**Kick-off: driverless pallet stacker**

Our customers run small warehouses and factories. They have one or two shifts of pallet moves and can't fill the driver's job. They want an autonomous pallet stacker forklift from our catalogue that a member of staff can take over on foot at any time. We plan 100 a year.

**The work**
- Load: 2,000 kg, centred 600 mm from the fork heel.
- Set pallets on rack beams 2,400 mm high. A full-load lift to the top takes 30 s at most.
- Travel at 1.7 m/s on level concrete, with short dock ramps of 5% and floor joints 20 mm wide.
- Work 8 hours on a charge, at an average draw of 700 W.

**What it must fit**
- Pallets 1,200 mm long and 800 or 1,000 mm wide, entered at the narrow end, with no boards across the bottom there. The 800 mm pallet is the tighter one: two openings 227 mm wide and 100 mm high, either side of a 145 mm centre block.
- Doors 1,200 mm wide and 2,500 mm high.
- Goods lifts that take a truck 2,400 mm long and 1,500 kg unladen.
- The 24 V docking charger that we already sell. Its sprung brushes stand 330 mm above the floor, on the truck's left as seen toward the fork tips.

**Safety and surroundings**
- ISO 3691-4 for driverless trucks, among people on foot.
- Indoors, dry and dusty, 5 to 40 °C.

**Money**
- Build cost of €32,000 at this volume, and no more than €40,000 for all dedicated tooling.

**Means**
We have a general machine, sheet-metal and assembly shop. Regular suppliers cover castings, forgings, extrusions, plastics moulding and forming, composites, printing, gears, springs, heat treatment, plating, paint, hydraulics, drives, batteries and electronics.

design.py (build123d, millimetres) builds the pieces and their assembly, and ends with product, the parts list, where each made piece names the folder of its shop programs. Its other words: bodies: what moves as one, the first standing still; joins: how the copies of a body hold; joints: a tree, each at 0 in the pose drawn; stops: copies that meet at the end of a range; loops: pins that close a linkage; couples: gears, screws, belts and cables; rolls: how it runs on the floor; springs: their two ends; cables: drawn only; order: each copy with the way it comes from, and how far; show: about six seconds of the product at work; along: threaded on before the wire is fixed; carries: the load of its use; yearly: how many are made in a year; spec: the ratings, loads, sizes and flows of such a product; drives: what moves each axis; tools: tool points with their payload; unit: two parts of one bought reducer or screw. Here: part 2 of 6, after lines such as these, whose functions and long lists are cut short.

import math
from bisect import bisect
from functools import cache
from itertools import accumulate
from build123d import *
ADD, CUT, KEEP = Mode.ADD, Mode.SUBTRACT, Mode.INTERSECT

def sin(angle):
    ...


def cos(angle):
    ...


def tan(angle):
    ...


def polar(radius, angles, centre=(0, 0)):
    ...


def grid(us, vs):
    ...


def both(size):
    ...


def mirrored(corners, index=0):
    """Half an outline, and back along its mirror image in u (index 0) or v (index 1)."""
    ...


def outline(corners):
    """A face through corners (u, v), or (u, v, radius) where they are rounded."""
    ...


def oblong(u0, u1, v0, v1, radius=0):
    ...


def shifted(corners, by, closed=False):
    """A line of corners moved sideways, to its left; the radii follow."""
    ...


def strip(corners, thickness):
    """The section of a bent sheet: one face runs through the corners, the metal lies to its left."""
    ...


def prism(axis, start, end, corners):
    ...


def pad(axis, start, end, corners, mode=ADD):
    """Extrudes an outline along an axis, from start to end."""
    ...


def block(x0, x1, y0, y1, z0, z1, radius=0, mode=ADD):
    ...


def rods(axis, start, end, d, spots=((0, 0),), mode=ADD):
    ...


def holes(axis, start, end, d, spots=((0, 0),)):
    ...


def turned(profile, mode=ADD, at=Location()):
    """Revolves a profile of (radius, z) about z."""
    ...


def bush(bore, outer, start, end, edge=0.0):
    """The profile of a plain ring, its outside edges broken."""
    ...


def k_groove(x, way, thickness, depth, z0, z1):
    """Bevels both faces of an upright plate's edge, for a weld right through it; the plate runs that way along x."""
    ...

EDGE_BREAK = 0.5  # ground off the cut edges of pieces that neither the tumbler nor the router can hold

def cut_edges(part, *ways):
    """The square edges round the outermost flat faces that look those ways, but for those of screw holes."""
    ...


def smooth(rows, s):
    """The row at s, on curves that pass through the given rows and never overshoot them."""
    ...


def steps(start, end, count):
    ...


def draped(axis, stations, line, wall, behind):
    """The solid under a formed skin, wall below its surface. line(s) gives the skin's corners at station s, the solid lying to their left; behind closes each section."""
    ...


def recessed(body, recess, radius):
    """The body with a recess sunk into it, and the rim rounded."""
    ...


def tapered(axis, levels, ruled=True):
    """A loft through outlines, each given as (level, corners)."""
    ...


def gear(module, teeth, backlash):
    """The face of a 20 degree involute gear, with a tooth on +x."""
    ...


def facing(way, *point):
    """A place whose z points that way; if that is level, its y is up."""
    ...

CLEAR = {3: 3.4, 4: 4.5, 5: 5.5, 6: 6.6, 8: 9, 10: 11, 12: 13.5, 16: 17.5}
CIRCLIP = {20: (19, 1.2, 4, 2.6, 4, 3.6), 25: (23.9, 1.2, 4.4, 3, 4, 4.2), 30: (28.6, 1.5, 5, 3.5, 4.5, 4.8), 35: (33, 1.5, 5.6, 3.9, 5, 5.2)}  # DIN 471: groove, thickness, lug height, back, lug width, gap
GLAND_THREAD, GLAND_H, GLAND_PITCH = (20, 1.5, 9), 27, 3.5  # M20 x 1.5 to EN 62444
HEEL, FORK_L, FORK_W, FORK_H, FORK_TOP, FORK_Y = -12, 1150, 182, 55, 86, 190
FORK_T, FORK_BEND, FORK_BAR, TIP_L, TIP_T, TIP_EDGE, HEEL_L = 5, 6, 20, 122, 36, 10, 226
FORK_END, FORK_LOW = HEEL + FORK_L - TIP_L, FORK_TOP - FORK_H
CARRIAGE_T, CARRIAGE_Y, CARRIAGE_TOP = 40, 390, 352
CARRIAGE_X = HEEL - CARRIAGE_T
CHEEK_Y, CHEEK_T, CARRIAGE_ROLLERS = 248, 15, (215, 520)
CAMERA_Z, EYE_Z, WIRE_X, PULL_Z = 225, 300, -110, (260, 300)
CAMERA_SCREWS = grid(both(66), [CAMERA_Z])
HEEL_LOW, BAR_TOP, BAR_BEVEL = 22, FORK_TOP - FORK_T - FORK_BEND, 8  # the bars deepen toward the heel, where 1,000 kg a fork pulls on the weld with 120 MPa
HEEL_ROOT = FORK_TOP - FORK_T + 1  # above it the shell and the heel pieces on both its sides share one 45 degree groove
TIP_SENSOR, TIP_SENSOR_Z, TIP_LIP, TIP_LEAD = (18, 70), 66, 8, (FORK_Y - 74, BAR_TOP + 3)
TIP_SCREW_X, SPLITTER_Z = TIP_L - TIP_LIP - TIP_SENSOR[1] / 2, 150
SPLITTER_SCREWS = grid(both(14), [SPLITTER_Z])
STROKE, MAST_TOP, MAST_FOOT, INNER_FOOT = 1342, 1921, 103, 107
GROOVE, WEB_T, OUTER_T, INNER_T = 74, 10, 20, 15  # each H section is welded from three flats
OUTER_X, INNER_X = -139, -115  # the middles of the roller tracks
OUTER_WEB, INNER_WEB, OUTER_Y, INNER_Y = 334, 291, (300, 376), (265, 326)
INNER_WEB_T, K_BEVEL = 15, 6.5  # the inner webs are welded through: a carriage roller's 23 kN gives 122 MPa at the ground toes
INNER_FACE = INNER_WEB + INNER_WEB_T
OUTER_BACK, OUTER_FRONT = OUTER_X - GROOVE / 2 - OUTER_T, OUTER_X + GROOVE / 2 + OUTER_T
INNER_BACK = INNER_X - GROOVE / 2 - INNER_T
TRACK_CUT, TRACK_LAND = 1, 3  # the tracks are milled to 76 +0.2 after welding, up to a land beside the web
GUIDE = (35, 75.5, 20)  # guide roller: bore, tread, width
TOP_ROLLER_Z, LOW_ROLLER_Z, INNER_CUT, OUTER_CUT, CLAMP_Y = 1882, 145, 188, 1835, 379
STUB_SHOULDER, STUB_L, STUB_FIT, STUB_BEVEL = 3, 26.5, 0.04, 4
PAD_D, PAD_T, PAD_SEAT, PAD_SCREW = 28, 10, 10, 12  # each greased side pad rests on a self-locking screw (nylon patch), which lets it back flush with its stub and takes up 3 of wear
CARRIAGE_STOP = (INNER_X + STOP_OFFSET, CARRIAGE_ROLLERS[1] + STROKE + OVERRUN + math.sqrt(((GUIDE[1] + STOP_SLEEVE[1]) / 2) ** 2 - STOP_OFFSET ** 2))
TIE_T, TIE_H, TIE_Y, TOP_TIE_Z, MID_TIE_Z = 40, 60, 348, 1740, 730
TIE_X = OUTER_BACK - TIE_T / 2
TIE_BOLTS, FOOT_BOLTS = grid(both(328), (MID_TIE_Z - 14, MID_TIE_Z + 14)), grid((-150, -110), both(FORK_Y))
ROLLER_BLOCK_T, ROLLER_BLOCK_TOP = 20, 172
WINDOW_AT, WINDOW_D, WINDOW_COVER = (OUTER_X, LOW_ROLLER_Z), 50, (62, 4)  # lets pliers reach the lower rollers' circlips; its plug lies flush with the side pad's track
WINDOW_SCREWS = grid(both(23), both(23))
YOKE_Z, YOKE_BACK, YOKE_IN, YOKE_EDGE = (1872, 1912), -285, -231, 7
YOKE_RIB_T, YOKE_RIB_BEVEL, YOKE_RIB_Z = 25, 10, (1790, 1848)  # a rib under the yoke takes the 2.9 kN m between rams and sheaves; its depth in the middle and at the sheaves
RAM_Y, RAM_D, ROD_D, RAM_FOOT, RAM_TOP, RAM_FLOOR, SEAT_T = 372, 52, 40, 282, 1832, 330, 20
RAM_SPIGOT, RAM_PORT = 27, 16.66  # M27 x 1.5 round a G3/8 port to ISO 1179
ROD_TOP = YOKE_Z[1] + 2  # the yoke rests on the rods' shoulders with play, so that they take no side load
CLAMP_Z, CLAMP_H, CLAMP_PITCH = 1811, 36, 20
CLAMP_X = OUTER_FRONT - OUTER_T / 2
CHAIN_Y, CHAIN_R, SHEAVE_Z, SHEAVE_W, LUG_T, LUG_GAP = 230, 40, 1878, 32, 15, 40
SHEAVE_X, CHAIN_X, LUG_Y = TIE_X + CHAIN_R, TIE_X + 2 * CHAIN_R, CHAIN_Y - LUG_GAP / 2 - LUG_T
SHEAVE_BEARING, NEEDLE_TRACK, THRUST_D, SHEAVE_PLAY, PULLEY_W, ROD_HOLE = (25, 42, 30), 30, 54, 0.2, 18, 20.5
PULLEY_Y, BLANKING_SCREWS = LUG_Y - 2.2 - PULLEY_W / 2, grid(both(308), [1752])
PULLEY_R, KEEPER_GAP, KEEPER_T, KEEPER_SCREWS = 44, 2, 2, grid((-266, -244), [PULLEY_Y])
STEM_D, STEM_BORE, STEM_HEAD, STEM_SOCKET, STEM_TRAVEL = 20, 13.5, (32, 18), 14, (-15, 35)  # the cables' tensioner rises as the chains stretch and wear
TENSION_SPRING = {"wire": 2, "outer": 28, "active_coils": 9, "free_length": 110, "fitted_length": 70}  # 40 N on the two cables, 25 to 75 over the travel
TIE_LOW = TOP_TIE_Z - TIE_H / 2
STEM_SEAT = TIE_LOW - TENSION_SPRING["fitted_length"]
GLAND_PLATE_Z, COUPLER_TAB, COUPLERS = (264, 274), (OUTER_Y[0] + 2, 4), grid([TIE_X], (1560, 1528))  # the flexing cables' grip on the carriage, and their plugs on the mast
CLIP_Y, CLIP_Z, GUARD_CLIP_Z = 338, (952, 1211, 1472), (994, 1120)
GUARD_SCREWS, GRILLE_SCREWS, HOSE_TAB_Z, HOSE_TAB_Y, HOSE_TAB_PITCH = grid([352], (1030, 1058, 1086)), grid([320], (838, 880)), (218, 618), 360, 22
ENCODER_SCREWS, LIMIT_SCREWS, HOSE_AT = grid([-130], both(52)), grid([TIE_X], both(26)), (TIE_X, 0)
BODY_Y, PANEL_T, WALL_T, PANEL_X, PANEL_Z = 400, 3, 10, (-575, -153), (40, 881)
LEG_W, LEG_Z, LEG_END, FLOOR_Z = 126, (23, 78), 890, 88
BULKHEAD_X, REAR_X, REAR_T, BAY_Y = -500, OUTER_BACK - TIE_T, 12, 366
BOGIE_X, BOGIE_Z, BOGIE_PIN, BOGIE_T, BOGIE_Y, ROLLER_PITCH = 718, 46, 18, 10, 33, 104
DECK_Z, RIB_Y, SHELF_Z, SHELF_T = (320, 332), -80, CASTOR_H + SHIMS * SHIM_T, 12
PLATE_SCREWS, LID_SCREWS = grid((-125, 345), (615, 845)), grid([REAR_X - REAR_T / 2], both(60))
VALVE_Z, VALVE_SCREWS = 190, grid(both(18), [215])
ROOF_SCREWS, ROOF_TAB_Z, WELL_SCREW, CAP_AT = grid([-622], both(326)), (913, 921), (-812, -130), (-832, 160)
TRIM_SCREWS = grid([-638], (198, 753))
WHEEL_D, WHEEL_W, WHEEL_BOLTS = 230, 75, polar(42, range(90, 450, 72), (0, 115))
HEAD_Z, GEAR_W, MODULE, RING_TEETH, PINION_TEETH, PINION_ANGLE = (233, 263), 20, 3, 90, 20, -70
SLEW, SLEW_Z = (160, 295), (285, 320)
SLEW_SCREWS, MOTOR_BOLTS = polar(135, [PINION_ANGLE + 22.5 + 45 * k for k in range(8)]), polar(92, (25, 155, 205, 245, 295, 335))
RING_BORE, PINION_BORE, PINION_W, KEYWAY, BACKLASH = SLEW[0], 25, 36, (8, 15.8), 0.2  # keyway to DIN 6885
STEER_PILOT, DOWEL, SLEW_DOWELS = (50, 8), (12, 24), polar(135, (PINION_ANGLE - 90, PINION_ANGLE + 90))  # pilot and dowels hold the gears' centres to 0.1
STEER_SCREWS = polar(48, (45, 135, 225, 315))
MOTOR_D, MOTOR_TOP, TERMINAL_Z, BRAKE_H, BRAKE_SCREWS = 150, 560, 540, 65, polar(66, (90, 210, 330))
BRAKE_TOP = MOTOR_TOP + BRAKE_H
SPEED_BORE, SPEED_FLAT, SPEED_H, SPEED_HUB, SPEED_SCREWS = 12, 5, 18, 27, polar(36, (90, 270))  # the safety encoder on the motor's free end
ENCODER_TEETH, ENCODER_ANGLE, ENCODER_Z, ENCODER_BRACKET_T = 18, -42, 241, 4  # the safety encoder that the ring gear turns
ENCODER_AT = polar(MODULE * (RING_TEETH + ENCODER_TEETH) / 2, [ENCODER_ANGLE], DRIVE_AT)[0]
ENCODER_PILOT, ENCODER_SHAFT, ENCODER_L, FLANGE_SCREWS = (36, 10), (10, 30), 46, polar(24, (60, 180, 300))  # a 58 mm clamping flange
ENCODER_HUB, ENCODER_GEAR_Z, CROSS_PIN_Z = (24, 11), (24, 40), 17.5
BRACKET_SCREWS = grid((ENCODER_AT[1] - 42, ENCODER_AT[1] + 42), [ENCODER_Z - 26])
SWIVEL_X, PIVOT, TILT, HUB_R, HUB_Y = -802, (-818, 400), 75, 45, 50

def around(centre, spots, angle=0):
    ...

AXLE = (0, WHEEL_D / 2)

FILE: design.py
def make_wheel_hub():
    half = WHEEL_W / 2
    with BuildPart() as hub:
        turned([(25.03, 14), (74, 14, 6), (80, -half), (90, -half), (90, half), (80, half), (74, 26), (25.03, 26)], at=facing("+y", 0, 0, AXLE[1]))
        holes("y", 0, half, CLEAR[10], WHEEL_BOLTS)
    return hub.part


def make_wheel_tyre():
    with BuildPart() as tyre:
        turned(mirrored([(89.96, -WHEEL_W / 2), (WHEEL_D / 2, -WHEEL_W / 2, 6)], 1), at=facing("+y", 0, 0, AXLE[1]))
    return tyre.part


def make_slewing_ring(outside):
    low, high = SLEW_Z
    race = lambda r: [(r, low + 12), (r + 5, low + 17), (r, low + 22)]
    with BuildPart() as ring:
        if outside:
            turned([(113.05, low), *race(113.05), (113.05, high), (SLEW[1] / 2, high), (SLEW[1] / 2, low)])
            holes("z", low, high, CLEAR[10], SLEW_SCREWS)
            holes("z", low, low + 11, 17.5, SLEW_SCREWS)
            holes("z", high - 14, high, DOWEL[0] + 0.03, SLEW_DOWELS)
        else:
            turned([(113, HEAD_Z[1] + GEAR_W), *race(113), (113, high), (SLEW[0] / 2, high), (SLEW[0] / 2, HEAD_Z[1] + GEAR_W)])
            holes("z", 0, high, CLEAR[10], MOTOR_BOLTS)
    return ring.part


def make_ring_gear():
    with BuildPart() as ring:
        pad("z", 0, GEAR_W, gear(MODULE, RING_TEETH, BACKLASH))
        holes("z", 0, GEAR_W, RING_BORE)
        holes("z", 0, GEAR_W, CLEAR[10], MOTOR_BOLTS)
    return ring.part


def make_steering_pinion():
    with BuildPart() as pinion:
        pad("z", 0, PINION_W, gear(MODULE, PINION_TEETH, BACKLASH))
        holes("z", 0, PINION_W, PINION_BORE)
        block(0, KEYWAY[1], *both(KEYWAY[0] / 2), 0, PINION_W, mode=CUT)
    return pinion.part


PINION_Z, KEY_X = HEAD_Z[1] + 1 + GEAR_W - PINION_W, (8.5, 15.5)


def make_parallel_key():
    with BuildPart() as key:
        pad("x", *KEY_X, oblong(*both(KEYWAY[0] / 2), 2, PINION_W - 2, 3.9))
    return key.part


def make_steering_motor():
    top = DECK_Z[1]
    with BuildPart() as case:
        block(-42, 42, -42, 42, top, top + 10, 8)
        turned(bush(0, STEER_PILOT[0] - 0.04, top - STEER_PILOT[1], top + 1, 0.5))
        rods("z", top + 10, top + 105, 80)
        block(-30, 30, -30, 30, top + 105, top + 225, 8)
        rods("z", top + 225, top + 255, 56)
        block(30, 44, -12, 12, top + 190, top + 220, 3)
        holes("z", top, top + 10, CLEAR[6], STEER_SCREWS)
        turned([(0, top - STEER_PILOT[1]), (15.03, top - STEER_PILOT[1]), (15.03, top + 30), (30.05, top + 30), (30.05, top + 45.1), (0, top + 45.1)], CUT)
        turned(servo_rotor_profile(0.04), CUT)
    return case.part


def servo_rotor_profile(room=0.0):
    """The sun pinion, the magnets and the encoder's end."""
    top = DECK_Z[1]
    return [(0, top + 45.1), (7 + room, top + 45.1), (7 + room, top + 125 - room), (16 + 10 * room, top + 125 - room), (16 + 10 * room, top + 195 + room), (4 + room, top + 195 + room), (4 + room, top + 240 + room), (0, top + 240 + room)]


def make_steering_rotor():
    with BuildPart() as rotor:
        turned(servo_rotor_profile())
    return rotor.part


def make_steering_shaft():
    top, groove, r = DECK_Z[1], CIRCLIP[PINION_BORE][0] / 2, PINION_BORE / 2 - 0.01
    with BuildPart() as shaft:
        turned([(0, PINION_Z - 4), (r, PINION_Z - 4), (r, PINION_Z - 1.3), (groove, PINION_Z - 1.3), (groove, PINION_Z), (r, PINION_Z), (r, PINION_Z + PINION_W), (15, PINION_Z + PINION_W),
                (15, top + 30.05), (30, top + 30.05), (30, top + 45.05), (0, top + 45.05)])
        pad("x", *KEY_X, oblong(*both(KEYWAY[0] / 2 - 0.015), PINION_Z + 2, PINION_Z + PINION_W - 2, 3.9), CUT)
    return shaft.part


def make_steering_encoder(outside):
    """z is 0 on its flange."""
    (pilot, rise), r = ENCODER_PILOT, ENCODER_SHAFT[0] / 2 - 0.02
    shaft = lambda room: [(0, -20 - room), (10 + room, -20 - room), (10 + room, room - 4), (r + room, room - 4), (r + room, ENCODER_SHAFT[1] - 0.5), (r - 0.5, ENCODER_SHAFT[1]), (0, ENCODER_SHAFT[1])]
    with BuildPart() as encoder:
        if outside:
            turned([(0, -ENCODER_L), (29, -ENCODER_L, 2), (29, 0), (pilot / 2, 0), (pilot / 2, rise), (0, rise)])
            turned(shaft(0.05), CUT)
            holes("z", -10, 0, 4, FLANGE_SCREWS)
        else:
            turned(shaft(0))
            holes("y", -10, 10, 3, [(0, CROSS_PIN_Z)])
    return encoder.part


def encoder_pinion_profile():
    (hub, low), (foot, top), bore, tip = ENCODER_HUB, ENCODER_GEAR_Z, ENCODER_SHAFT[0] / 2, MODULE * (ENCODER_TEETH + 2) / 2
    return [(bore, low), (hub / 2, low), (hub / 2, foot), (tip, foot), (tip, top), (bore, top)]


def make_encoder_pinion():
    with BuildPart() as pinion:
        turned(encoder_pinion_profile())
        pad("z", ENCODER_HUB[1], ENCODER_GEAR_Z[1], gear(MODULE, ENCODER_TEETH, BACKLASH), KEEP)
        holes("y", *both(ENCODER_HUB[0]), 3, [(0, CROSS_PIN_Z)])
    return pinion.part


def make_encoder_bracket():
    """The play of its screws sets the pinion's backlash."""
    (x, y), t, knee = ENCODER_AT, ENCODER_BRACKET_T, BULKHEAD_X - 12
    near, far, top = BRACKET_SCREWS[0][0] - 10, BRACKET_SCREWS[1][0] + 10, ENCODER_Z + ENCODER_BRACKET_T
    with BuildPart() as bracket:
        pad("y", near, far, strip([(BULKHEAD_X, BRACKET_SCREWS[0][1] - 10), (BULKHEAD_X, top, 2 * t), (knee, top)], t))
        pad("z", ENCODER_Z, top, [(knee, near), (knee, far), (x - 32, y + 26, 14), (x - 32, y - 26, 14)])
        holes("z", ENCODER_Z, top, ENCODER_PILOT[0] + 0.3, [ENCODER_AT])
        holes("z", ENCODER_Z, top, CLEAR[4], around(ENCODER_AT, FLANGE_SCREWS))
        holes("x", knee, BULKHEAD_X, CLEAR[6], BRACKET_SCREWS)
    return bracket.part


def rotor_profile(room=0.0):
    return [(0, 272), (10 + room, 272), (10 + room, 380 - room), (40 + 10 * room, 380 - room), (40 + 10 * room, 510 + room), (10 + room, 510 + room), (10 + room, MOTOR_TOP + 30), (0, MOTOR_TOP + 30)]


def make_traction_stator():
    foot = SLEW_Z[1]
    with BuildPart() as stator:
        turned([(0, foot - 10), (SLEW[0] / 2 - 0.03, foot - 10), (SLEW[0] / 2 - 0.03, foot), (102, foot), (102, foot + 12), (MOTOR_D / 2, foot + 12), (MOTOR_D / 2, MOTOR_TOP, 5), (0, MOTOR_TOP)])
        add([Rot(0, 0, a) * Solid.make_box(10, 6, 150, Plane((MOTOR_D / 2 - 5, -3, 370))) for a in range(30, 331, 15)], mode=CUT)
        block(60, 100, -26, 26, 490, TERMINAL_Z, 4)  # terminal board
        turned(rotor_profile(0.04), CUT)
        holes("z", foot, foot + 12, CLEAR[10], MOTOR_BOLTS)
        holes("z", MOTOR_TOP - 20, MOTOR_TOP, 6, BRAKE_SCREWS)
    return stator.part


def make_traction_rotor():
    with BuildPart() as rotor:
        turned(rotor_profile())
        turned(bush(0, SPEED_BORE - 0.02, MOTOR_TOP + 29, BRAKE_TOP + SPEED_HUB, 0.5))
        block(SPEED_FLAT, SPEED_BORE, *both(SPEED_BORE), BRAKE_TOP + SPEED_H - 4, BRAKE_TOP + SPEED_HUB, mode=CUT)
    return rotor.part


def make_brake_body():
    with BuildPart() as brake:
        turned([(18, 0), (MOTOR_D / 2, 0), (MOTOR_D / 2, BRAKE_H, 3), (18, BRAKE_H), (18, 18.1), (59, 18.1), (59, 8.9), (18, 8.9)])
        holes("z", 0, BRAKE_H, 6.4, BRAKE_SCREWS)
        holes("z", BRAKE_H - 12, BRAKE_H, 4, SPEED_SCREWS)
    return brake.part


def make_brake_disc():
    with BuildPart() as disc:
        turned([(10, 9), (58, 9), (58, 18), (17, 18), (17, 29), (10, 29)])
    return disc.part


SPEED_SET_Z = (SPEED_H + SPEED_HUB) / 2


def make_speed_encoder(outside):
    """z is 0 on the brake's top."""
    hub = lambda room: [(SPEED_BORE / 2 - room, 2 - room), (20 + room, 2 - room), (20 + room, 10 + room), (12 + room, 10 + room), (12 + room, SPEED_HUB), (SPEED_BORE / 2 - room, SPEED_HUB)]
    with BuildPart() as encoder:
        if outside:
            turned([(8, 0), (29, 0), (29, SPEED_H, 2), (8, SPEED_H)])
            for side in both(1):  # the ears of its stator coupling
                block(-7, 7, side * 24, side * 42, 0, 2, 3)
            turned(hub(0.05), CUT)
            holes("z", 0, 2, CLEAR[4], SPEED_SCREWS)
        else:
            turned(hub(0))
            holes("x", 0, 12, 4, [(0, SPEED_SET_Z)])
    return encoder.part


# ------------------------------------------------------------------ mast
def track(face, y0, y1):
    """Sinks a roller track into a flange, whose face lies at that x."""
    block(face, face - math.copysign(TRACK_CUT, face), y0, y1, 0, MAST_TOP, mode=CUT)


OUTER_TRACK = (OUTER_Y[0], OUTER_WEB - TRACK_LAND)
INNER_TRACKS = [(INNER_Y[0], INNER_WEB - TRACK_LAND), (INNER_FACE + TRACK_LAND, INNER_Y[1])]


def make_outer_back_flange(side, milled=True):
    y0, y1 = OUTER_Y
    with BuildPart() as flange:
        pad("x", -OUTER_T / 2, OUTER_T / 2, [(y0, MAST_FOOT), (y1, MAST_FOOT), (y1, 150), (y1 - 28, 150, 8), (y1 - 28, 205, 8), (y1, 205), (y1, 1785), (y1 - 18, 1810, 60), (y1 - 18, YOKE_Z[0] - 4), (y0, YOKE_Z[0] - 4)])
        holes("x", -OUTER_T, OUTER_T, 5, grid([CLIP_Y], CLIP_Z) + (grid([CLIP_Y], GUARD_CLIP_Z) + GUARD_SCREWS if side < 0 else GRILLE_SCREWS))
        if milled:
            track(side * OUTER_T / 2, *OUTER_TRACK)
    return flange.part


def make_outer_front_flange(side, milled=True):
    y0, y1, web = INNER_FACE + 4, OUTER_Y[1] - 4, OUTER_WEB + WEB_T
    with BuildPart() as flange:
        pad("x", -OUTER_T / 2, OUTER_T / 2, [(y0, MAST_FOOT), (y1, MAST_FOOT), (y1, 1714), (CLAMP_Y, 1714), (CLAMP_Y, MAST_TOP), (web, MAST_TOP), (web, OUTER_CUT), (y0, OUTER_CUT)])
        holes("y", CLAMP_Y - 18, CLAMP_Y, 6, grid([0], (CLAMP_Z - CLAMP_PITCH / 2, CLAMP_Z + CLAMP_PITCH / 2)))
        holes("x", -OUTER_T, OUTER_T, CLEAR[5], grid([HOSE_TAB_Y], HOSE_TAB_Z))
        if milled:
            track(-side * OUTER_T / 2, *OUTER_TRACK)
    return flange.part


def make_outer_web():
    x0, x1, shoulder = OUTER_X - GROOVE / 2, OUTER_X + GROOVE / 2, YOKE_Z[0] - 4
    with BuildPart() as web:
        pad("y", -WEB_T / 2, WEB_T / 2, [(x0, MAST_FOOT), (x1, MAST_FOOT), (x1, OUTER_CUT), (OUTER_FRONT, OUTER_CUT), (OUTER_FRONT, MAST_TOP), (-150, MAST_TOP), (-150, shoulder, 5), (x0, shoulder)])
        holes("y", -WEB_T, WEB_T, GUIDE[0], [(INNER_X, TOP_ROLLER_Z)])
        holes("y", -WEB_T, WEB_T, WINDOW_D, [WINDOW_AT])
        holes("y", -WEB_T, WEB_T, 6, around(WINDOW_AT, WINDOW_SCREWS))
    return web.part


def make_window_cover():
    half, thickness = WINDOW_COVER[0] / 2, WINDOW_COVER[1]
    with BuildPart() as cover:
        block(*both(half), *both(half), 0, thickness, 6)
        holes("z", 0, thickness, CLEAR[6], WINDOW_SCREWS)
        holes("z", 0, thickness, 20)  # the plug is welded on through it
    return cover.part


def make_window_plug():
    """Cut from the web's own plate."""
    with BuildPart() as plug:
        rods("z", -WEB_T, 0, WINDOW_D - 0.6)
    return plug.part


def make_inner_flange(foot, way, milled=True):
    """Its tracks face that way along x."""
    with BuildPart() as flange:
        block(*both(INNER_T / 2), *INNER_Y, foot, MAST_TOP)
        if milled:
            for y0, y1 in INNER_TRACKS:
                track(way * INNER_T / 2, y0, y1)
    return flange.part


WEB_GROOVES = [(INNER_X - GROOVE / 2, 1, INNER_WEB_T, K_BEVEL, INNER_CUT, MAST_TOP), (INNER_X + GROOVE / 2, -1, INNER_WEB_T, K_BEVEL, INNER_FOOT, MAST_TOP)]


def make_inner_web(bevelled=True):
    x0, x1 = INNER_X - GROOVE / 2, INNER_X + GROOVE / 2
    with BuildPart() as web:
        pad("y", *both(INNER_WEB_T / 2), [(INNER_BACK - 3, INNER_FOOT, 5), (x1, INNER_FOOT), (x1, MAST_TOP), (x0, MAST_TOP), (x0, INNER_CUT), (INNER_BACK - 3, INNER_CUT)])
        holes("y", *both(INNER_WEB_T), GUIDE[0], [(OUTER_X, LOW_ROLLER_Z)])
        holes("y", *both(INNER_WEB_T), 12, [CARRIAGE_STOP])
        if bevelled:
            for edge in WEB_GROOVES:
                k_groove(*edge)
    return web.part


def make_roller_block():
    """Welded behind the web's foot, and reamed with it for the lower roller's pin."""
    with BuildPart() as roller_block:
        pad("y", *both(ROLLER_BLOCK_T / 2), oblong(INNER_BACK + 3, INNER_X + GROOVE / 2, INNER_FOOT + 5, ROLLER_BLOCK_TOP))
        holes("y", *both(ROLLER_BLOCK_T), GUIDE[0], [(OUTER_X, LOW_ROLLER_Z)])
    return roller_block.part


def make_top_tie():
    with BuildPart() as tie:
        block(*both(TIE_T / 2), *both(TIE_Y), *both(TIE_H / 2))
        holes("z", *both(TIE_H), 16, grid([0], both(CHAIN_Y)))
        holes("z", -TIE_H / 2, 16 - TIE_H / 2, 5, [(0, y) for _, y in LIMIT_SCREWS])
        holes("z", *both(TIE_H), STEM_D + 0.5, [(0, PULLEY_Y)])
        holes("x", -TIE_T / 2, 18 - TIE_T / 2, 6, [(y, z - TOP_TIE_Z) for y, z in BLANKING_SCREWS])
    return tie.part


def make_middle_tie():
    with BuildPart() as tie:
        block(*both(TIE_T / 2), *both(TIE_Y), *both(TIE_H / 2))
        holes("x", -TIE_T / 2, 26 - TIE_T / 2, 12, [(y, z - MID_TIE_Z) for y, z in TIE_BOLTS])
    return tie.part


def make_mast_foot():
    with BuildPart() as foot:
        block(REAR_X + 1, OUTER_FRONT + 8, *both(OUTER_Y[1] + 6), FLOOR_Z, MAST_FOOT, 8)
        holes("z", FLOOR_Z, MAST_FOOT, CLEAR[16], FOOT_BOLTS)
        holes("z", FLOOR_Z, MAST_FOOT, 5, ENCODER_SCREWS)
        block(REAR_X, HOSE_AT[0] + 14, -14, 14, FLOOR_Z, MAST_FOOT, mode=CUT)
        for side in both(1):  # the lower rollers go in from below
            block(OUTER_X - GROOVE / 2 - 2, OUTER_X + GROOVE / 2 + 2, side * 303, side * 331, FLOOR_Z, MAST_FOOT, 1, CUT)
    return foot.part


def make_inner_tie():
    with BuildPart() as tie:
        pad("x", -INNER_T, 0, oblong(-290, 290, 0, 110, 5))
    return tie.part


def make_cylinder_seat():
    x, web = GROOVE / 2, OUTER_WEB + WEB_T - RAM_Y
    with BuildPart() as seat:
        pad("z", -SEAT_T, 0, mirrored([(x, web), (x, 6), (20, 24, 12)]))
        holes("z", -SEAT_T, 0, RAM_SPIGOT + 0.5)
    return seat.part


def yoke_plan():
    return mirrored([(YOKE_BACK, 282, 30), (-218, RAM_Y + 24, 30), (OUTER_X + 24, RAM_Y + 24, 23), (OUTER_X + 24, RAM_Y - 24, 23), (INNER_BACK, RAM_Y - 24, 4), (INNER_BACK, INNER_Y[0]), (YOKE_IN, INNER_Y[0])], 1)


def yoke_rim():
    """The bevelled part of the plan, from the near end round the back."""
    return yoke_plan()[-3:] + yoke_plan()[:3]


def make_head_yoke(broken=True):
    bevel = [yoke_rim()[-1][:2], *yoke_rim()[-2:0:-1], yoke_rim()[0][:2]]
    with BuildPart() as yoke:
        pad("z", *YOKE_Z, yoke_plan())
        add(tapered("z", [(YOKE_Z[1] - YOKE_EDGE - 1, strip(shifted(bevel, -10), 9)), (YOKE_Z[1] + 1, strip(shifted(bevel, -10), 11 + YOKE_EDGE))]), mode=CUT)
        holes("z", *YOKE_Z, ROD_HOLE, grid([OUTER_X], both(RAM_Y)))
        holes("z", YOKE_Z[1] - 14, YOKE_Z[1], 5, KEEPER_SCREWS)
        if broken:
            chamfer(cut_edges(yoke.part, "+z", "-z"), EDGE_BREAK)
    return yoke.part


def make_yoke_rib(bevelled=True):
    """Drawn lying flat. Its bevelled face is flush with the yoke's front, and its ends run out so as to leave no notch."""
    (deep, shallow), top = YOKE_RIB_Z, YOKE_Z[0]
    with BuildPart() as rib:
        pad("z", 0, YOKE_RIB_T, mirrored([(70, deep, 40), (135, shallow, 120), (270, shallow, 40), (310, top - 4), (310, top)]))
        if bevelled:
            pad("x", *both(RAM_Y), [(top, YOKE_RIB_T - YOKE_RIB_BEVEL), (top, YOKE_RIB_T), (top - YOKE_RIB_BEVEL, YOKE_RIB_T)], CUT)
    return rib.part


LUG_Z = (SHEAVE_Z - 28, YOKE_Z[1] - 4)
LUG_GROOVE = (YOKE_IN, 1, LUG_T, K_BEVEL, *LUG_Z)


def make_sheave_lug(outer, bevelled=True):
    """The outer lug lies along the rail and the yoke. The inner one is welded through to the face of the yoke and its rib, where it pulls with 69 MPa."""
    (low, top), end = LUG_Z, SHEAVE_X + THRUST_D / 2
    foot = [(end, low), (SHEAVE_X, 1806, 5), (YOKE_IN + 14, 1806, 5)] if outer else [(end, low, 20)]
    with BuildPart() as lug:
        pad("y", *both(LUG_T / 2), [(YOKE_IN, top), (end, top, 20), *foot, (YOKE_IN, low)])
        holes("y", *both(LUG_T), SHEAVE_BEARING[0], [(SHEAVE_X, SHEAVE_Z)])
        if not outer:
            holes("z", low, top, 5, [(SHEAVE_X, 0)])
            if bevelled:
                k_groove(*LUG_GROOVE)
    return lug.part


SHEAVE_PIN_L = 2 * LUG_T + LUG_GAP - 1

def sheave_pin_profile(pulley):
    """z is 0 at the inner lug's free face, and runs outward; on the far side the cable pulley turns on a thinner end."""
    r, groove, end = SHEAVE_BEARING[0] / 2 - 0.015, CIRCLIP[20][0] / 2, -PULLEY_W - 2.4
    stub = [(0, end - 3.3), (9.5, end - 3.3), (10, end - 2.8), (10, end - 1.3), (groove, end - 1.3), (groove, end), (10, end), (10, -2), (r, -2)]
    return [*(stub if pulley else [(0, -2), (r - 1, -2), (r, -1)]), (r, SHEAVE_PIN_L - 1), (r - 1, SHEAVE_PIN_L), (0, SHEAVE_PIN_L)]


def make_sheave_pin(pulley):
    with BuildPart() as pin:
        turned(sheave_pin_profile(pulley))
        holes("y", -20, 20, 5, [(0, LUG_T / 2)])
    return pin.part


def sheave_profile():
    tread, half = CHAIN_R - 7, SHEAVE_W / 2
    seat, shoulder = SHEAVE_BEARING[1] / 2 - 0.025, -SHEAVE_BEARING[2] / 2
    return [(19, shoulder), (19, -half), *mirrored([(44.5, -half), (45, 0.5 - half), (45, -11), (tread, -11)], 1), (seat + 0.5, half), (seat, half - 0.5), (seat, shoulder)]


def make_chain_sheave():
    with BuildPart() as sheave:
        turned(sheave_profile())
    return sheave.part


def sheave_spacer_profile():
    """A thrust washer, z from the sheave's middle: its boss locates the needle bearing's inner ring, and its flange the sheave."""
    bore, boss, flange = SHEAVE_BEARING[0] / 2 + 0.1, NEEDLE_TRACK / 2 - 0.5, THRUST_D / 2
    ring, face, back = SHEAVE_BEARING[2] / 2, SHEAVE_W / 2 + SHEAVE_PLAY, LUG_GAP / 2 - SHEAVE_PLAY
    return [(bore, ring), (boss, ring), (boss, face), (flange, face), (flange, back), (bore, back)]


def make_sheave_spacer():
    with BuildPart() as spacer:
        turned(sheave_spacer_profile())
    return spacer.part


def pulley_profile():
    """A groove for each cable."""
    floor, outer, inner = CHAIN_R - 2.5, -GLAND_PITCH - 2.7, 2.7 - GLAND_PITCH
    return mirrored([(10.1, -PULLEY_W / 2), (PULLEY_R, -PULLEY_W / 2), (PULLEY_R, outer), (floor, outer), (floor, inner), (PULLEY_R, inner)], 1)


def make_cable_pulley():
    with BuildPart() as pulley:
        turned(pulley_profile())
    return pulley.part


def make_cable_keeper():
    """Lies on the yoke, and wraps the pulley so closely that no cable can leave its groove."""
    r, top, wrap = PULLEY_R + KEEPER_GAP, YOKE_Z[1], 120
    knee = SHEAVE_X + (r - (top - SHEAVE_Z) * sin(wrap)) / cos(wrap)
    line = [(KEEPER_SCREWS[0][0] - 9, top), (knee, top, 2 * KEEPER_T), (*polar(r / cos(wrap / 2), [wrap / 2], (SHEAVE_X, SHEAVE_Z))[0], r), (SHEAVE_X + r, SHEAVE_Z - 8)]
    with BuildPart() as keeper:
        pad("y", *both(PULLEY_W / 2), strip(line, KEEPER_T))
        holes("z", top, top + KEEPER_T, CLEAR[5], [(x, 0) for x, _ in KEEPER_SCREWS])
    return keeper.part


STEM_CLIP = TIE_LOW + TIE_H - STEM_TRAVEL[0] - STEM_SEAT


def stem_profile():
    """z is 0 on the spring's seat. The circlip ends its way down through the tie, and the shoulder its way up."""
    r, groove, guide, head = STEM_D / 2, CIRCLIP[STEM_D][0] / 2, TENSION_SPRING["outer"] / 2 - TENSION_SPRING["wire"] - 0.5, STEM_HEAD[0] / 2
    shoulder, top = TIE_LOW - STEM_TRAVEL[1] - STEM_SEAT, STEM_CLIP + 5
    return [(0, -STEM_HEAD[1]), (head, -STEM_HEAD[1]), (head, 0), (guide, 0), (guide, shoulder), (r, shoulder), (r, STEM_CLIP), (groove, STEM_CLIP), (groove, STEM_CLIP + 1.3), (r, STEM_CLIP + 1.3),
            (r, top - 0.5), (r - 0.5, top), (0, top)]


def make_tensioner_stem():
    with BuildPart() as stem:
        turned(stem_profile())
        holes("z", -STEM_HEAD[1], STEM_CLIP + 5, STEM_BORE)
        holes("z", -STEM_HEAD[1], STEM_SOCKET - STEM_HEAD[1], GLAND_THREAD[0])
    return stem.part


def make_tensioner_spring():
    with BuildPart() as spring:
        turned(bush(TENSION_SPRING["outer"] - 2 * TENSION_SPRING["wire"], TENSION_SPRING["outer"], 0, TENSION_SPRING["fitted_length"]))
    return spring.part


def make_coupler_tab():
    with BuildPart() as tab:
        low, high = COUPLERS[1][1] - 18, COUPLERS[0][1] + 18
        pad("y", COUPLER_TAB[0], sum(COUPLER_TAB), [(OUTER_BACK, low), (OUTER_BACK, high), (TIE_X - 16, high, 8), (TIE_X - 16, low, 8)])
        holes("y", COUPLER_TAB[0], sum(COUPLER_TAB), 16.5, COUPLERS)
    return tab.part


def roller_seat(start):
    """The end of a stub or pin: the roller's seat from that z, and the circlip's groove."""
    r, groove, seat = GUIDE[0] / 2 + 0.01, CIRCLIP[GUIDE[0]][0] / 2, start + GUIDE[2]
    return [(r, start), (r, seat), (groove, seat), (groove, seat + 1.6), (r, seat + 1.6), (r, STUB_L - 0.5), (r - 0.5, STUB_L), (0, STUB_L)]


def stub_profile(plate):
    """z is 0 on the plate. It is pressed through that plate's thickness, and welded in the bevel at its back."""
    r = (GUIDE[0] + STUB_FIT) / 2
    return [(0, -plate), (r - STUB_BEVEL, -plate), (r, STUB_BEVEL - plate), (r, 0), (r + 5, 0), (r + 5, STUB_SHOULDER), *roller_seat(STUB_SHOULDER)]


def make_roller_stub(plate):
    with BuildPart() as stub:
        turned(stub_profile(plate))
        holes("z", STUB_L - PAD_SEAT, STUB_L, PAD_D + 0.2)
        holes("z", -plate, STUB_L, PAD_SCREW)
    return stub.part


PIN_HEAD, PIN_BORE = -INNER_WEB_T - ROLLER_BLOCK_T, (13, 33)


def roller_pin_profile():
    """Its head and circlip hold the roller against the web. With the circlip taken off through the outer web's window, a long screw in the pad's thread draws it out."""
    r = GUIDE[0] / 2 + 0.01
    return [(0, PIN_HEAD - 3), (20.5, PIN_HEAD - 3), (21, PIN_HEAD - 2.5), (21, PIN_HEAD), (r, PIN_HEAD), *roller_seat(0)[1:]]


def make_roller_pin():
    with BuildPart() as pin:
        turned(roller_pin_profile())
        holes("z", STUB_L - PAD_SEAT, STUB_L, PAD_D + 0.2)
        holes("z", PIN_HEAD - 3, STUB_L, PAD_SCREW)
        holes("z", PIN_HEAD - 3, PIN_HEAD - 3 + PIN_BORE[1], PIN_BORE[0])
    return pin.part


def pad_profile():
    return bush(0, PAD_D, 0, PAD_T, 0.5)


def make_side_pad():
    with BuildPart() as plug:
        turned(pad_profile())
    return plug.part


def make_cylinder_barrel():
    gland = RAM_FLOOR + 20 + STROKE
    with BuildPart() as barrel:
        turned([(4, RAM_FOOT - 30), (RAM_PORT / 2, RAM_FOOT - 30), (RAM_PORT / 2, RAM_FOOT - 44), (RAM_SPIGOT / 2, RAM_FOOT - 44), (RAM_SPIGOT / 2, RAM_FOOT),
                (RAM_D / 2, RAM_FOOT), (RAM_D / 2, 1780), (RAM_D / 2 - 1, 1782), (RAM_D / 2 - 1, 1788), (RAM_D / 2, 1790), (RAM_D / 2, RAM_TOP),
                (ROD_D / 2 + 0.03, RAM_TOP), (ROD_D / 2 + 0.03, gland), (22, gland), (22, RAM_FLOOR), (4, RAM_FLOOR)])
    return barrel.part


def make_cylinder_rod():
    top = ROD_TOP
    with BuildPart() as rod:
        turned([(0, RAM_FLOOR), (21.95, RAM_FLOOR), (21.95, RAM_FLOOR + 20), (ROD_D / 2, RAM_FLOOR + 20), (ROD_D / 2, YOKE_Z[0]), (10, YOKE_Z[0]), (10, top), (5, top), (5, top - 24), (0, top - 24)])
    return rod.part


def make_cylinder_clamp():
    r, tab = RAM_D / 2 + 0.05, CLAMP_Y - RAM_Y
    end = polar(r, [165])[0]
    line = [(end[0] - 6 * sin(165), end[1] + 6 * cos(165)), (*polar(r / cos(65), [100])[0], r), ((r - tab * sin(35)) / cos(35), tab, 6), (OUTER_FRONT - OUTER_X + 1, tab)]
    with BuildPart() as clamp:
        pad("z", *both(CLAMP_H / 2), strip(line, 3))
        holes("y", tab, tab + 3, CLEAR[6], grid([CLAMP_X - OUTER_X], both(CLAMP_PITCH / 2)))
    return clamp.part


def make_chain_anchor():
    """M16 anchor with the chain's end links; z is 0 on the face that its lock nut bears on."""
    with BuildPart() as anchor:
        turned([(0, -48), (7, -48), (8, -47), (8, 100), (12, 104), (12, 108), (0, 108)])
        for y in (-12, -3, 6):
            pad("y", y, y + 6, oblong(-8, 8, 106, 128, 6))
        for y, z in ((-6, 112), (3, 112), (-9, 128), (-3, 128), (6, 128)):
            pad("y", y, y + 3, oblong(-6.5, 6.5, z, z + 28, 6))
        rods("y", -10.5, 10.5, 5, [(0, 134)])
        rods("y", -13, 13, 5, [(0, 118)])
    return anchor.part


def make_mast_clip():
    with BuildPart() as clip:
        pad("y", -11, 11, strip([(-15, 14), (-15, 0, 4), (15, 0)], 2))
        holes("z", 0, 2, CLEAR[5], [(3, 0)])
    return clip.part


def make_mast_guard():
    with BuildPart() as guard:
        pad("x", -3, 0, oblong(-370, -252, 1016, 1100, 2))
        holes("x", -3, 0, CLEAR[5], [(-y, z) for y, z in GUARD_SCREWS])
    return guard.part


def make_mast_grille():
    with BuildPart() as grille:
        pad("x", -3, 0, oblong(132, 335, 815, 899, 12))
        holes("x", -3, 0, CLEAR[5], GRILLE_SCREWS + grid([150], (868, 886)))
        pad("x", -3, 0, oblong(296, 302, 832, 858, 2), CUT)
        for y, z in grid(range(170, 220, 15), range(826, 880, 16)) + grid((140, 155), (826, 842)):
            pad("x", -3, 0, oblong(y, y + 10, z, z + 12), CUT)
    return grille.part


def make_hose_tab():
    with BuildPart() as tab:
        pad("x", -3, 3, oblong(-8, 30, -16, 16, 2))
        holes("x", -3, 3, 5, grid((0, HOSE_TAB_PITCH), [0]))
    return tab.part


def make_height_encoder():
    with BuildPart() as encoder:
        block(-160, -96, -62, 62, 0, 5, 6)
        block(-160, -96, -38, 38, 5, 68, 10)
        rods("z", 68, 80, 12, [(WIRE_X, 0)])
        holes("z", 0, 5, CLEAR[5], ENCODER_SCREWS)
    return encoder.part


def make_limit_switch():
    with BuildPart() as switch:
        block(-18, 18, -34, 34, -6, 0, 4)
        block(-12, 24, -18, 18, -95, -6, 4)
        holes("z", -6, 0, CLEAR[5], [(0, y) for _, y in LIMIT_SCREWS])
    return switch.part


def make_flow_valve():
    with BuildPart() as valve:
        block(0, 34, -30, 30, VALVE_Z - 30, VALVE_Z + 36, 2)
        rods("y", -48, 48, 20, [(20, VALVE_Z - 12)])
        rods("z", VALVE_Z - 50, VALVE_Z - 30, 20, [(20, 0)])
        holes("x", 0, 26, CLEAR[6], VALVE_SCREWS)
        holes("x", 26, 34, 11, VALVE_SCREWS)
    return valve.part


# ------------------------------------------------------------------ carriage and forks
def make_carriage_plate(broken=True):
    leg, inner, outer = FORK_TOP - FORK_T, FORK_Y - FORK_W / 2 + FORK_T + FORK_BAR, FORK_Y + FORK_W / 2 - FORK_T - FORK_BAR
    with BuildPart() as plate:
        pad("x", CARRIAGE_X, HEEL, mirrored([(inner, HEEL_LOW), (inner, leg, 3), (outer, leg, 3), (outer, HEEL_LOW), (CARRIAGE_Y, HEEL_LOW, 12), (CARRIAGE_Y, 130), (CARRIAGE_Y - 30, 146, 11),
                                             (CARRIAGE_Y - 22, 162, 5), (CARRIAGE_Y, 166), (CARRIAGE_Y, CARRIAGE_TOP, 65)]))
        pad("x", CARRIAGE_X, HEEL, oblong(-48, 48, CAMERA_Z - 32, CAMERA_Z + 32, 12), CUT)
        holes("x", CARRIAGE_X, CARRIAGE_X + 18, 5, CAMERA_SCREWS + SPLITTER_SCREWS)
        holes("x", CARRIAGE_X, HEEL, 6, grid(both(TIP_LEAD[0]), TIP_LEAD[1:]))
        if broken:
            chamfer(cut_edges(plate.part, "+x", "-x"), EDGE_BREAK)
    return plate.part


def make_carriage_cheek():
    back, top = INNER_X - 30, CARRIAGE_ROLLERS[1] + 32
    with BuildPart() as cheek:
        pad("y", *both(CHEEK_T / 2), [(back, 180, 15), (-80, 115), (CARRIAGE_X, 115), (CARRIAGE_X, CARRIAGE_TOP), (HEEL - 8, CARRIAGE_TOP), (HEEL - 8, CARRIAGE_TOP + 12), (-86, top, 20), (back, top, 20)])
        holes("y", *both(CHEEK_T), GUIDE[0], grid([INNER_X], CARRIAGE_ROLLERS))
    return cheek.part


def make_anchor_block():
    half = CHEEK_Y - CHAIN_Y
    with BuildPart() as anchor_block:
        block(-18, 52, -half, half, *PULL_Z)
        holes("z", *PULL_Z, CLEAR[16])  # two nuts set the chain's length
    return anchor_block.part


def make_wire_eye():
    with BuildPart() as eye:
        pad("z", 0, 6, mirrored([(CARRIAGE_X, 20), (WIRE_X - 12, 11, 9)], 1))
        holes("z", 0, 6, 6.5, [(WIRE_X, 0)])
    return eye.part


def make_gland_plate():
    """Its round end passes the sheave lug as the carriage goes in."""
    with BuildPart() as plate:
        pad("z", *GLAND_PLATE_Z, mirrored([(CARRIAGE_X, 16), (CHAIN_X - 16, 16, 16)], 1))
        holes("z", *GLAND_PLATE_Z, GLAND_THREAD[0], [(CHAIN_X, 0)])
    return plate.part


def make_pallet_camera():
    with BuildPart() as camera:
        pad("x", -4, 0, oblong(-76, 76, CAMERA_Z - 20, CAMERA_Z + 20, 6))
        pad("x", -30, 20, oblong(-44, 44, CAMERA_Z - 26, CAMERA_Z + 26, 10))
        holes("x", 18, 20, 22, grid(both(22), [CAMERA_Z]))
        holes("x", -4, 0, CLEAR[5], CAMERA_SCREWS)
    return camera.part


def heel_groove():
    pad("y", *both(FORK_W), [(HEEL, HEEL_ROOT), (HEEL + 2 * FORK_T, HEEL_ROOT + 2 * FORK_T), (HEEL, HEEL_ROOT + 2 * FORK_T)], CUT)


def make_fork_shell(bevelled=True):
    half, corner = FORK_W / 2, FORK_BEND + FORK_T
    with BuildPart() as shell:
        pad("x", HEEL, FORK_END, strip([(half, FORK_LOW), (half, FORK_TOP, corner), (-half, FORK_TOP, corner), (-half, FORK_LOW)], FORK_T))
        block(BOGIE_X - 78, BOGIE_X + 78, -43, 43, 60, FORK_TOP, 10, CUT)
        pad("z", 60, FORK_TOP, [(605, -46, 2), (615, -46, 2), (615, 62, 2), (582, 62, 2), (582, 50, 2), (605, 50)], CUT)
        pad("y", -half, half, [(FORK_END - 33, FORK_LOW), (FORK_END, FORK_LOW), (FORK_END, FORK_TOP - TIP_T)], CUT)
        pad("y", -half, half, oblong(434, 450, FORK_LOW - 5, FORK_LOW + 5, 3), CUT)
        if bevelled:
            heel_groove()
            welded = lambda p: not HEEL + 1 < p.X < FORK_END - 1 or math.isclose(abs(p.Y), half - FORK_T)
            chamfer([e for e in cut_edges(shell.part, "+z", "-z") if not welded(e.center())], EDGE_BREAK)
    return shell.part


BAR_OUTLINE = [(HEEL, HEEL_LOW), (HEEL + 110, HEEL_LOW), (HEEL + HEEL_L + 20, FORK_LOW), (FORK_END - 36, FORK_LOW), (FORK_END, FORK_TOP - TIP_T + 2), (FORK_END, BAR_TOP), (HEEL, BAR_TOP)]


def make_fork_bar():
    with BuildPart() as bar:
        pad("y", *both(FORK_BAR / 2), BAR_OUTLINE)
        chamfer(bar.edges().filter_by(Axis.Z).group_by(Axis.X)[0], BAR_BEVEL)  # a K-groove for the weld to the carriage plate
    return bar.part


TIP_PLAN = mirrored([(0, FORK_W / 2), (TIP_L, 23, 32)], 1)


def make_fork_tip():
    r = TIP_SENSOR[0] / 2 + 0.1
    with BuildPart() as tip:
        pad("z", -TIP_T, 0, TIP_PLAN)
        fillet(tip.edges().group_by(Axis.Z)[-1].filter_by(lambda e: e.center().X > 1), TIP_EDGE)
        turned([(0, 0), (r, 0), (r, TIP_L - TIP_LIP), (0, TIP_L - TIP_LIP + r / tan(59))], CUT, facing("+x", 0, 0, TIP_SENSOR_Z - FORK_TOP))
        holes("x", 0, TIP_L, TIP_SENSOR[0] - 4, [(0, TIP_SENSOR_Z - FORK_TOP)])
        holes("z", -TIP_T, TIP_SENSOR_Z - FORK_TOP, 5, [(TIP_SCREW_X, 0)])
    return tip.part


def make_tip_sensor():
    """z is 0 on its lens."""
    with BuildPart() as sensor:
        turned(bush(0, TIP_SENSOR[0], -TIP_SENSOR[1], 0, 0.5))
    return sensor.part


def make_splitter():
    with BuildPart() as splitter:
        pad("x", -22, 0, oblong(-30, 30, SPLITTER_Z - 15, SPLITTER_Z + 15, 4))
        holes("x", -22, 0, CLEAR[5], SPLITTER_SCREWS)
    return splitter.part


def make_heel_piece(side, bevelled=True):
    """Doubles that side of a fork's heel."""
    y, end = FORK_W / 2, HEEL + HEEL_L
    line = [(side * (y - 30), FORK_TOP), (side * y, FORK_TOP, FORK_BEND + FORK_T), (side * y, FORK_LOW - 3)]
    with BuildPart() as heel:
        pad("x", HEEL, end, strip(line, side * FORK_T))
        pad("y", -2 * y, 2 * y, [(HEEL, FORK_LOW - 3), (end, FORK_LOW - 3), (end, FORK_LOW + 5)], CUT)
        pad("y", -2 * y, 2 * y, [(end - 40, FORK_TOP + FORK_T), (end - 40, BAR_TOP - 2), (end - 16, BAR_TOP - 2), (end, BAR_TOP - 16), (end, FORK_TOP + FORK_T)], CUT)
        if bevelled:
            heel_groove()
    return heel.part


# ------------------------------------------------------------------ hood, trims, apron and lid
HOOD_Y, HOOD_BACK, HOOD_FOOT, HOOD_TOP, HOOD_WALL, RIM_R, FLOOR_R = 375, -580, 255, 936, 4.5, 9, 4
HOOD_PLACE = Pos(HOOD_BACK, 0, 0) * Rot(0, -90, 0)  # the hood is drawn lying on its back, as it is formed
ROOF_SLOPE, WELL_SLOPE, WELL_Z, NOSE_X, WELL_HOLE = 3.5, 4, 337, -884, 166  # the roof and the well's floor fall toward the nose
# y; the brow's x and blend; x at z = 750 and 560; the well's back corner: x, rise, blend; its front edge: x, rise, blend; the skirt's x
HOOD_ROWS = [(0, -727, 22, -748, -714, -702, 0, 16, -884, 0, 12, -884), (100, -727, 22, -748, -724, -716, 0, 34, -880, 0, 12, -880),
             (195, -727, 22, -751, -750, -754, 4, 42, -870, 1, 12, -870), (255, -727, 25, -756, -777, -784, 32, 42, -857, 16, 12, -860),
             (300, -723, 40, -758, -793, -804, 80, 34, -843, 40, 14, -851), (340, -707, 48, -750, -789, -804, 124, 28, -825, 74, 18, -836),
             (362, -690, 47, -734, -776, -791, 140, 24, -807, 90, 19, -816), (385, -664, 46, -712, -748, -753, 154, 20, -757, 104, 20, -760)]
DASH_X, DASH = -720, [(0, 728, 1000), (232, 772, 45), (272, 890, 28)]  # the floor and half the outline of the switch recess
DASH_TAPE = 0.05  # bonds the dash panel
POCKET_Y, POCKET_W, POCKET_Z, POCKET_X = (-116, -190), 58, (788, 872), -703
STOP_AT = (-620, -232)
PAD_H, WASHER_H = 6, 3
ROOF_SEAT, ROOF_WELL = ROOF_TAB_Z[1] + PAD_H + HOOD_WALL, oblong(-80, 11, -11, 11, 10)  # the screws' wells run out toward the nose, so that they draw
BROW_SEAM_Y, BROW_SEAM_X, BROW_SEAM_Z = 236, -660, 892
TRIM_T, TRIM_EDGE, TRIM_DRAFT, TRIM_H, TRIM_Y = 3.5, 14, 6, BODY_Y - BAY_Y - WALL_T, BAY_Y + WALL_T + 0.06
TRIM = [(-764, 80, 18), (-592, 80, 18), (-592, 937, 18), (-674, 933, 50), (-729, 730, 1000), (-764, 500, 600)]
APRON_T, APRON_DRAFT, LEDGE_Y, LEDGE_BACK, LEDGE_T = 14, 1.1, 90, -815, 5
HOOD_SLOT = (LEDGE_BACK + 1, LEDGE_Y + 1)  # open under the apron's ledge: with the dome off and the arm down, the hood lifts past the tiller
APRON_ROWS = [(-80, 344), (0, 344), (80, 344), (105, 333), (150, 298), (200, 273), (260, 267), (400, 276), (470, 277)]  # along the plan from the nose: the top edge
LID_BACK, LID_Y, LID_WALL, DECK_TOP, TROUGH_Z = -213, 367, 4, 932, 824
# x; the height of the rims and of the middle
LID_ROWS = [(-600, 933, DECK_TOP), (-480, 933, DECK_TOP), (-452, 933, 931), (-432, 933, 915), (-400, 933, 862), (-365, 933, 832), (-310, 932, TROUGH_Z), (-235, 927, TROUGH_Z), (-212, 924, TROUGH_Z), (-192, 916, TROUGH_Z)]
LID_NOTCH = (-505, 316, 8)  # x, y and radius: it swings up between the gantry's posts
CUP_AT, CUP_D, CUP_DEPTH, TRAY = (-519, -38), 60, 34, oblong(-562, -476, -160, 30, 26)


def roof_z(x):
    return HOOD_TOP + (x - HOOD_BACK) * tan(ROOF_SLOPE)


def well_z(x):
    return WELL_Z + (x - NOSE_X) * tan(WELL_SLOPE)


def hood_line(y):
    _, brow, brow_blend, upper, lower, back, back_rise, back_blend, front, front_rise, front_blend, skirt = smooth([(-HOOD_ROWS[1][0], *HOOD_ROWS[1][1:]), *HOOD_ROWS], abs(y))
    return [(HOOD_BACK + 15, roof_z(HOOD_BACK + 15)), (brow, roof_z(brow), brow_blend), (upper, 750, 60), (lower, 560, 36),
            (back, well_z(back) + back_rise, back_blend), (front, well_z(front) + front_rise, front_blend), (skirt, HOOD_FOOT - 15)]


@cache
def hood_body(wall):
    """All that lies behind the hood's outer face (wall 0) or its inner face."""
    body = draped("y", [(HOOD_Y + 10) * sin(a) / sin(80) for a in steps(-80, 80, 60)], hood_line, wall, [(HOOD_BACK + 30 + wall, HOOD_FOOT - 30 - wall)])
    dash = mirrored(DASH)
    recesses = [tapered("x", [(DASH_X - 50, shifted(dash, -9 - 1.04 * wall, True)), (DASH_X + wall, shifted(dash, 6 - 0.75 * wall, True))])]
    for y in POCKET_Y:
        pocket = oblong(y - POCKET_W / 2, y + POCKET_W / 2, *POCKET_Z, 16)
        recesses.append(tapered("x", [(DASH_X - 1, shifted(pocket, -1.04 * wall, True)), (POCKET_X + wall, shifted(pocket, 6 - 0.75 * wall, True))]))
    for recess in recesses:
        body = recessed(body, recess.fillet(FLOOR_R + wall, recess.faces().sort_by(Axis.X)[-1].edges()), RIM_R - wall)
    well = tapered("z", [(-wall, shifted(ROOF_WELL, -0.19 * wall, True)), (6, shifted(ROOF_WELL, -15 - 2.69 * wall, True))])
    return body - [Pos(*s, ROOF_SEAT) * Rot(0, -1, 0) * well for s in ROOF_SCREWS]


def brow_seam(y):
    """A fine groove over the brow, from the roof down to the switch recess."""
    band = prism("y", y - 0.8, y + 0.8, oblong(NOSE_X, BROW_SEAM_X, BROW_SEAM_Z, HOOD_TOP))
    return band - Pos(0.25, 0, -0.25) * hood_body(0)


STOP_PLACE = Pos(*STOP_AT, roof_z(STOP_AT[0])) * Rot(0, -ROOF_SLOPE, 0)
DASH_SWITCHES = [(y, sum(POCKET_Z) / 2) for y in POCKET_Y]


def make_hood():
    with BuildPart() as upright:
        add(hood_body(0))
        block(NOSE_X - 20, HOOD_BACK, -HOOD_Y, HOOD_Y, HOOD_FOOT, HOOD_TOP + 20, mode=KEEP)
        add(hood_body(HOOD_WALL), mode=CUT)
        add([brow_seam(y) for y in both(BROW_SEAM_Y)], mode=CUT)
        holes("z", HOOD_FOOT, 380, WELL_HOLE, [(SWIVEL_X, 0)])
        block(NOSE_X - 20, HOOD_SLOT[0], *both(HOOD_SLOT[1]), HOOD_FOOT, 380, mode=CUT)
        holes("z", 320, 370, 8, [WELL_SCREW, CAP_AT])
        holes("z", 915, HOOD_TOP, 8, ROOF_SCREWS)
        holes("x", POCKET_X - 1, POCKET_X + 10, 22.3, DASH_SWITCHES)
        add(STOP_PLACE * Solid.make_cylinder(11.15, 20, Plane((0, 0, -10))), mode=CUT)
    with BuildPart() as hood:
        add(HOOD_PLACE.inverse() * upright.part)
    return hood.part


def make_dash_panel():
    """Lies on the floor of the hood's recess, up to the switch pockets."""
    with BuildPart() as panel:
        pad("x", -2, 0, shifted(mirrored(DASH), 11, True))
        pad("x", -2, 0, oblong(-300, POCKET_Y[0] + POCKET_W / 2 + RIM_R + 2, 700, 900), CUT)
    return panel.part


def lid_line(x):
    _, rim, middle = smooth(LID_ROWS, x)
    return mirrored([(LID_Y + 10, rim - 24), (LID_Y - 8, rim, 12), (302, rim, 14), (210, middle, 24)])


@cache
def lid_body(wall):
    body = draped("x", steps(HOOD_BACK - 6, LID_BACK + 8, 36), lid_line, wall, [(-LID_Y - 20 - wall, TROUGH_Z - 30 - wall), (LID_Y + 20 + wall, TROUGH_Z - 30 - wall)])
    body = recessed(body, tapered("z", [(DECK_TOP + 6, shifted(TRAY, -6 - 1.41 * wall, True)), (DECK_TOP - 6 - wall, shifted(TRAY, 6 - 0.41 * wall, True))]), 12 - wall)
    return recessed(body, Solid.make_cone(CUP_D / 2 - 8 + 0.75 * wall, CUP_D / 2 + 1.04 * wall, CUP_DEPTH + wall - 5, Plane((*CUP_AT, DECK_TOP - CUP_DEPTH - wall))), 7 - wall)


def make_battery_lid():
    with BuildPart() as lid:
        add(lid_body(0))
        block(HOOD_BACK + 2, LID_BACK, -LID_Y, LID_Y, TROUGH_Z - 20, HOOD_TOP + 20, mode=KEEP)
        add(lid_body(LID_WALL), mode=CUT)
        holes("z", TROUGH_Z - 10, TROUGH_Z + 5, CLEAR[5], LID_SCREWS)
        for side in both(1):
            block(HOOD_BACK - 20, LID_NOTCH[0], side * LID_NOTCH[1], side * (LID_Y + 20), TROUGH_Z, HOOD_TOP + 20, LID_NOTCH[2], CUT)
    return lid.part


@cache
def trim_body(side, wall):
    """All behind a corner trim's outer face (wall 0) or inner face; it stands on its rim, z outward, and y is the truck's z on the near side."""
    with BuildPart() as body:
        extrude(Pos(0, 0, -4) * outline(shifted(TRIM, wall / cos(TRIM_DRAFT) - 4 * tan(TRIM_DRAFT), True)), TRIM_H + 4 - wall, taper=TRIM_DRAFT)
        fillet(body.edges().group_by(Axis.Z)[-1], TRIM_EDGE - wall)
        top, floor = TRIM_H - wall, TRIM_T - wall
        for s in TRIM_SCREWS:
            turned([(0, floor), (7 + 0.87 * wall, floor), (10 + 0.87 * wall, top, 5 - wall), (18, top), (18, top + 1), (0, top + 1)], CUT, Pos(*s))
        if side > 0:
            mirror(about=Plane.XZ, mode=Mode.REPLACE)
    return body.part
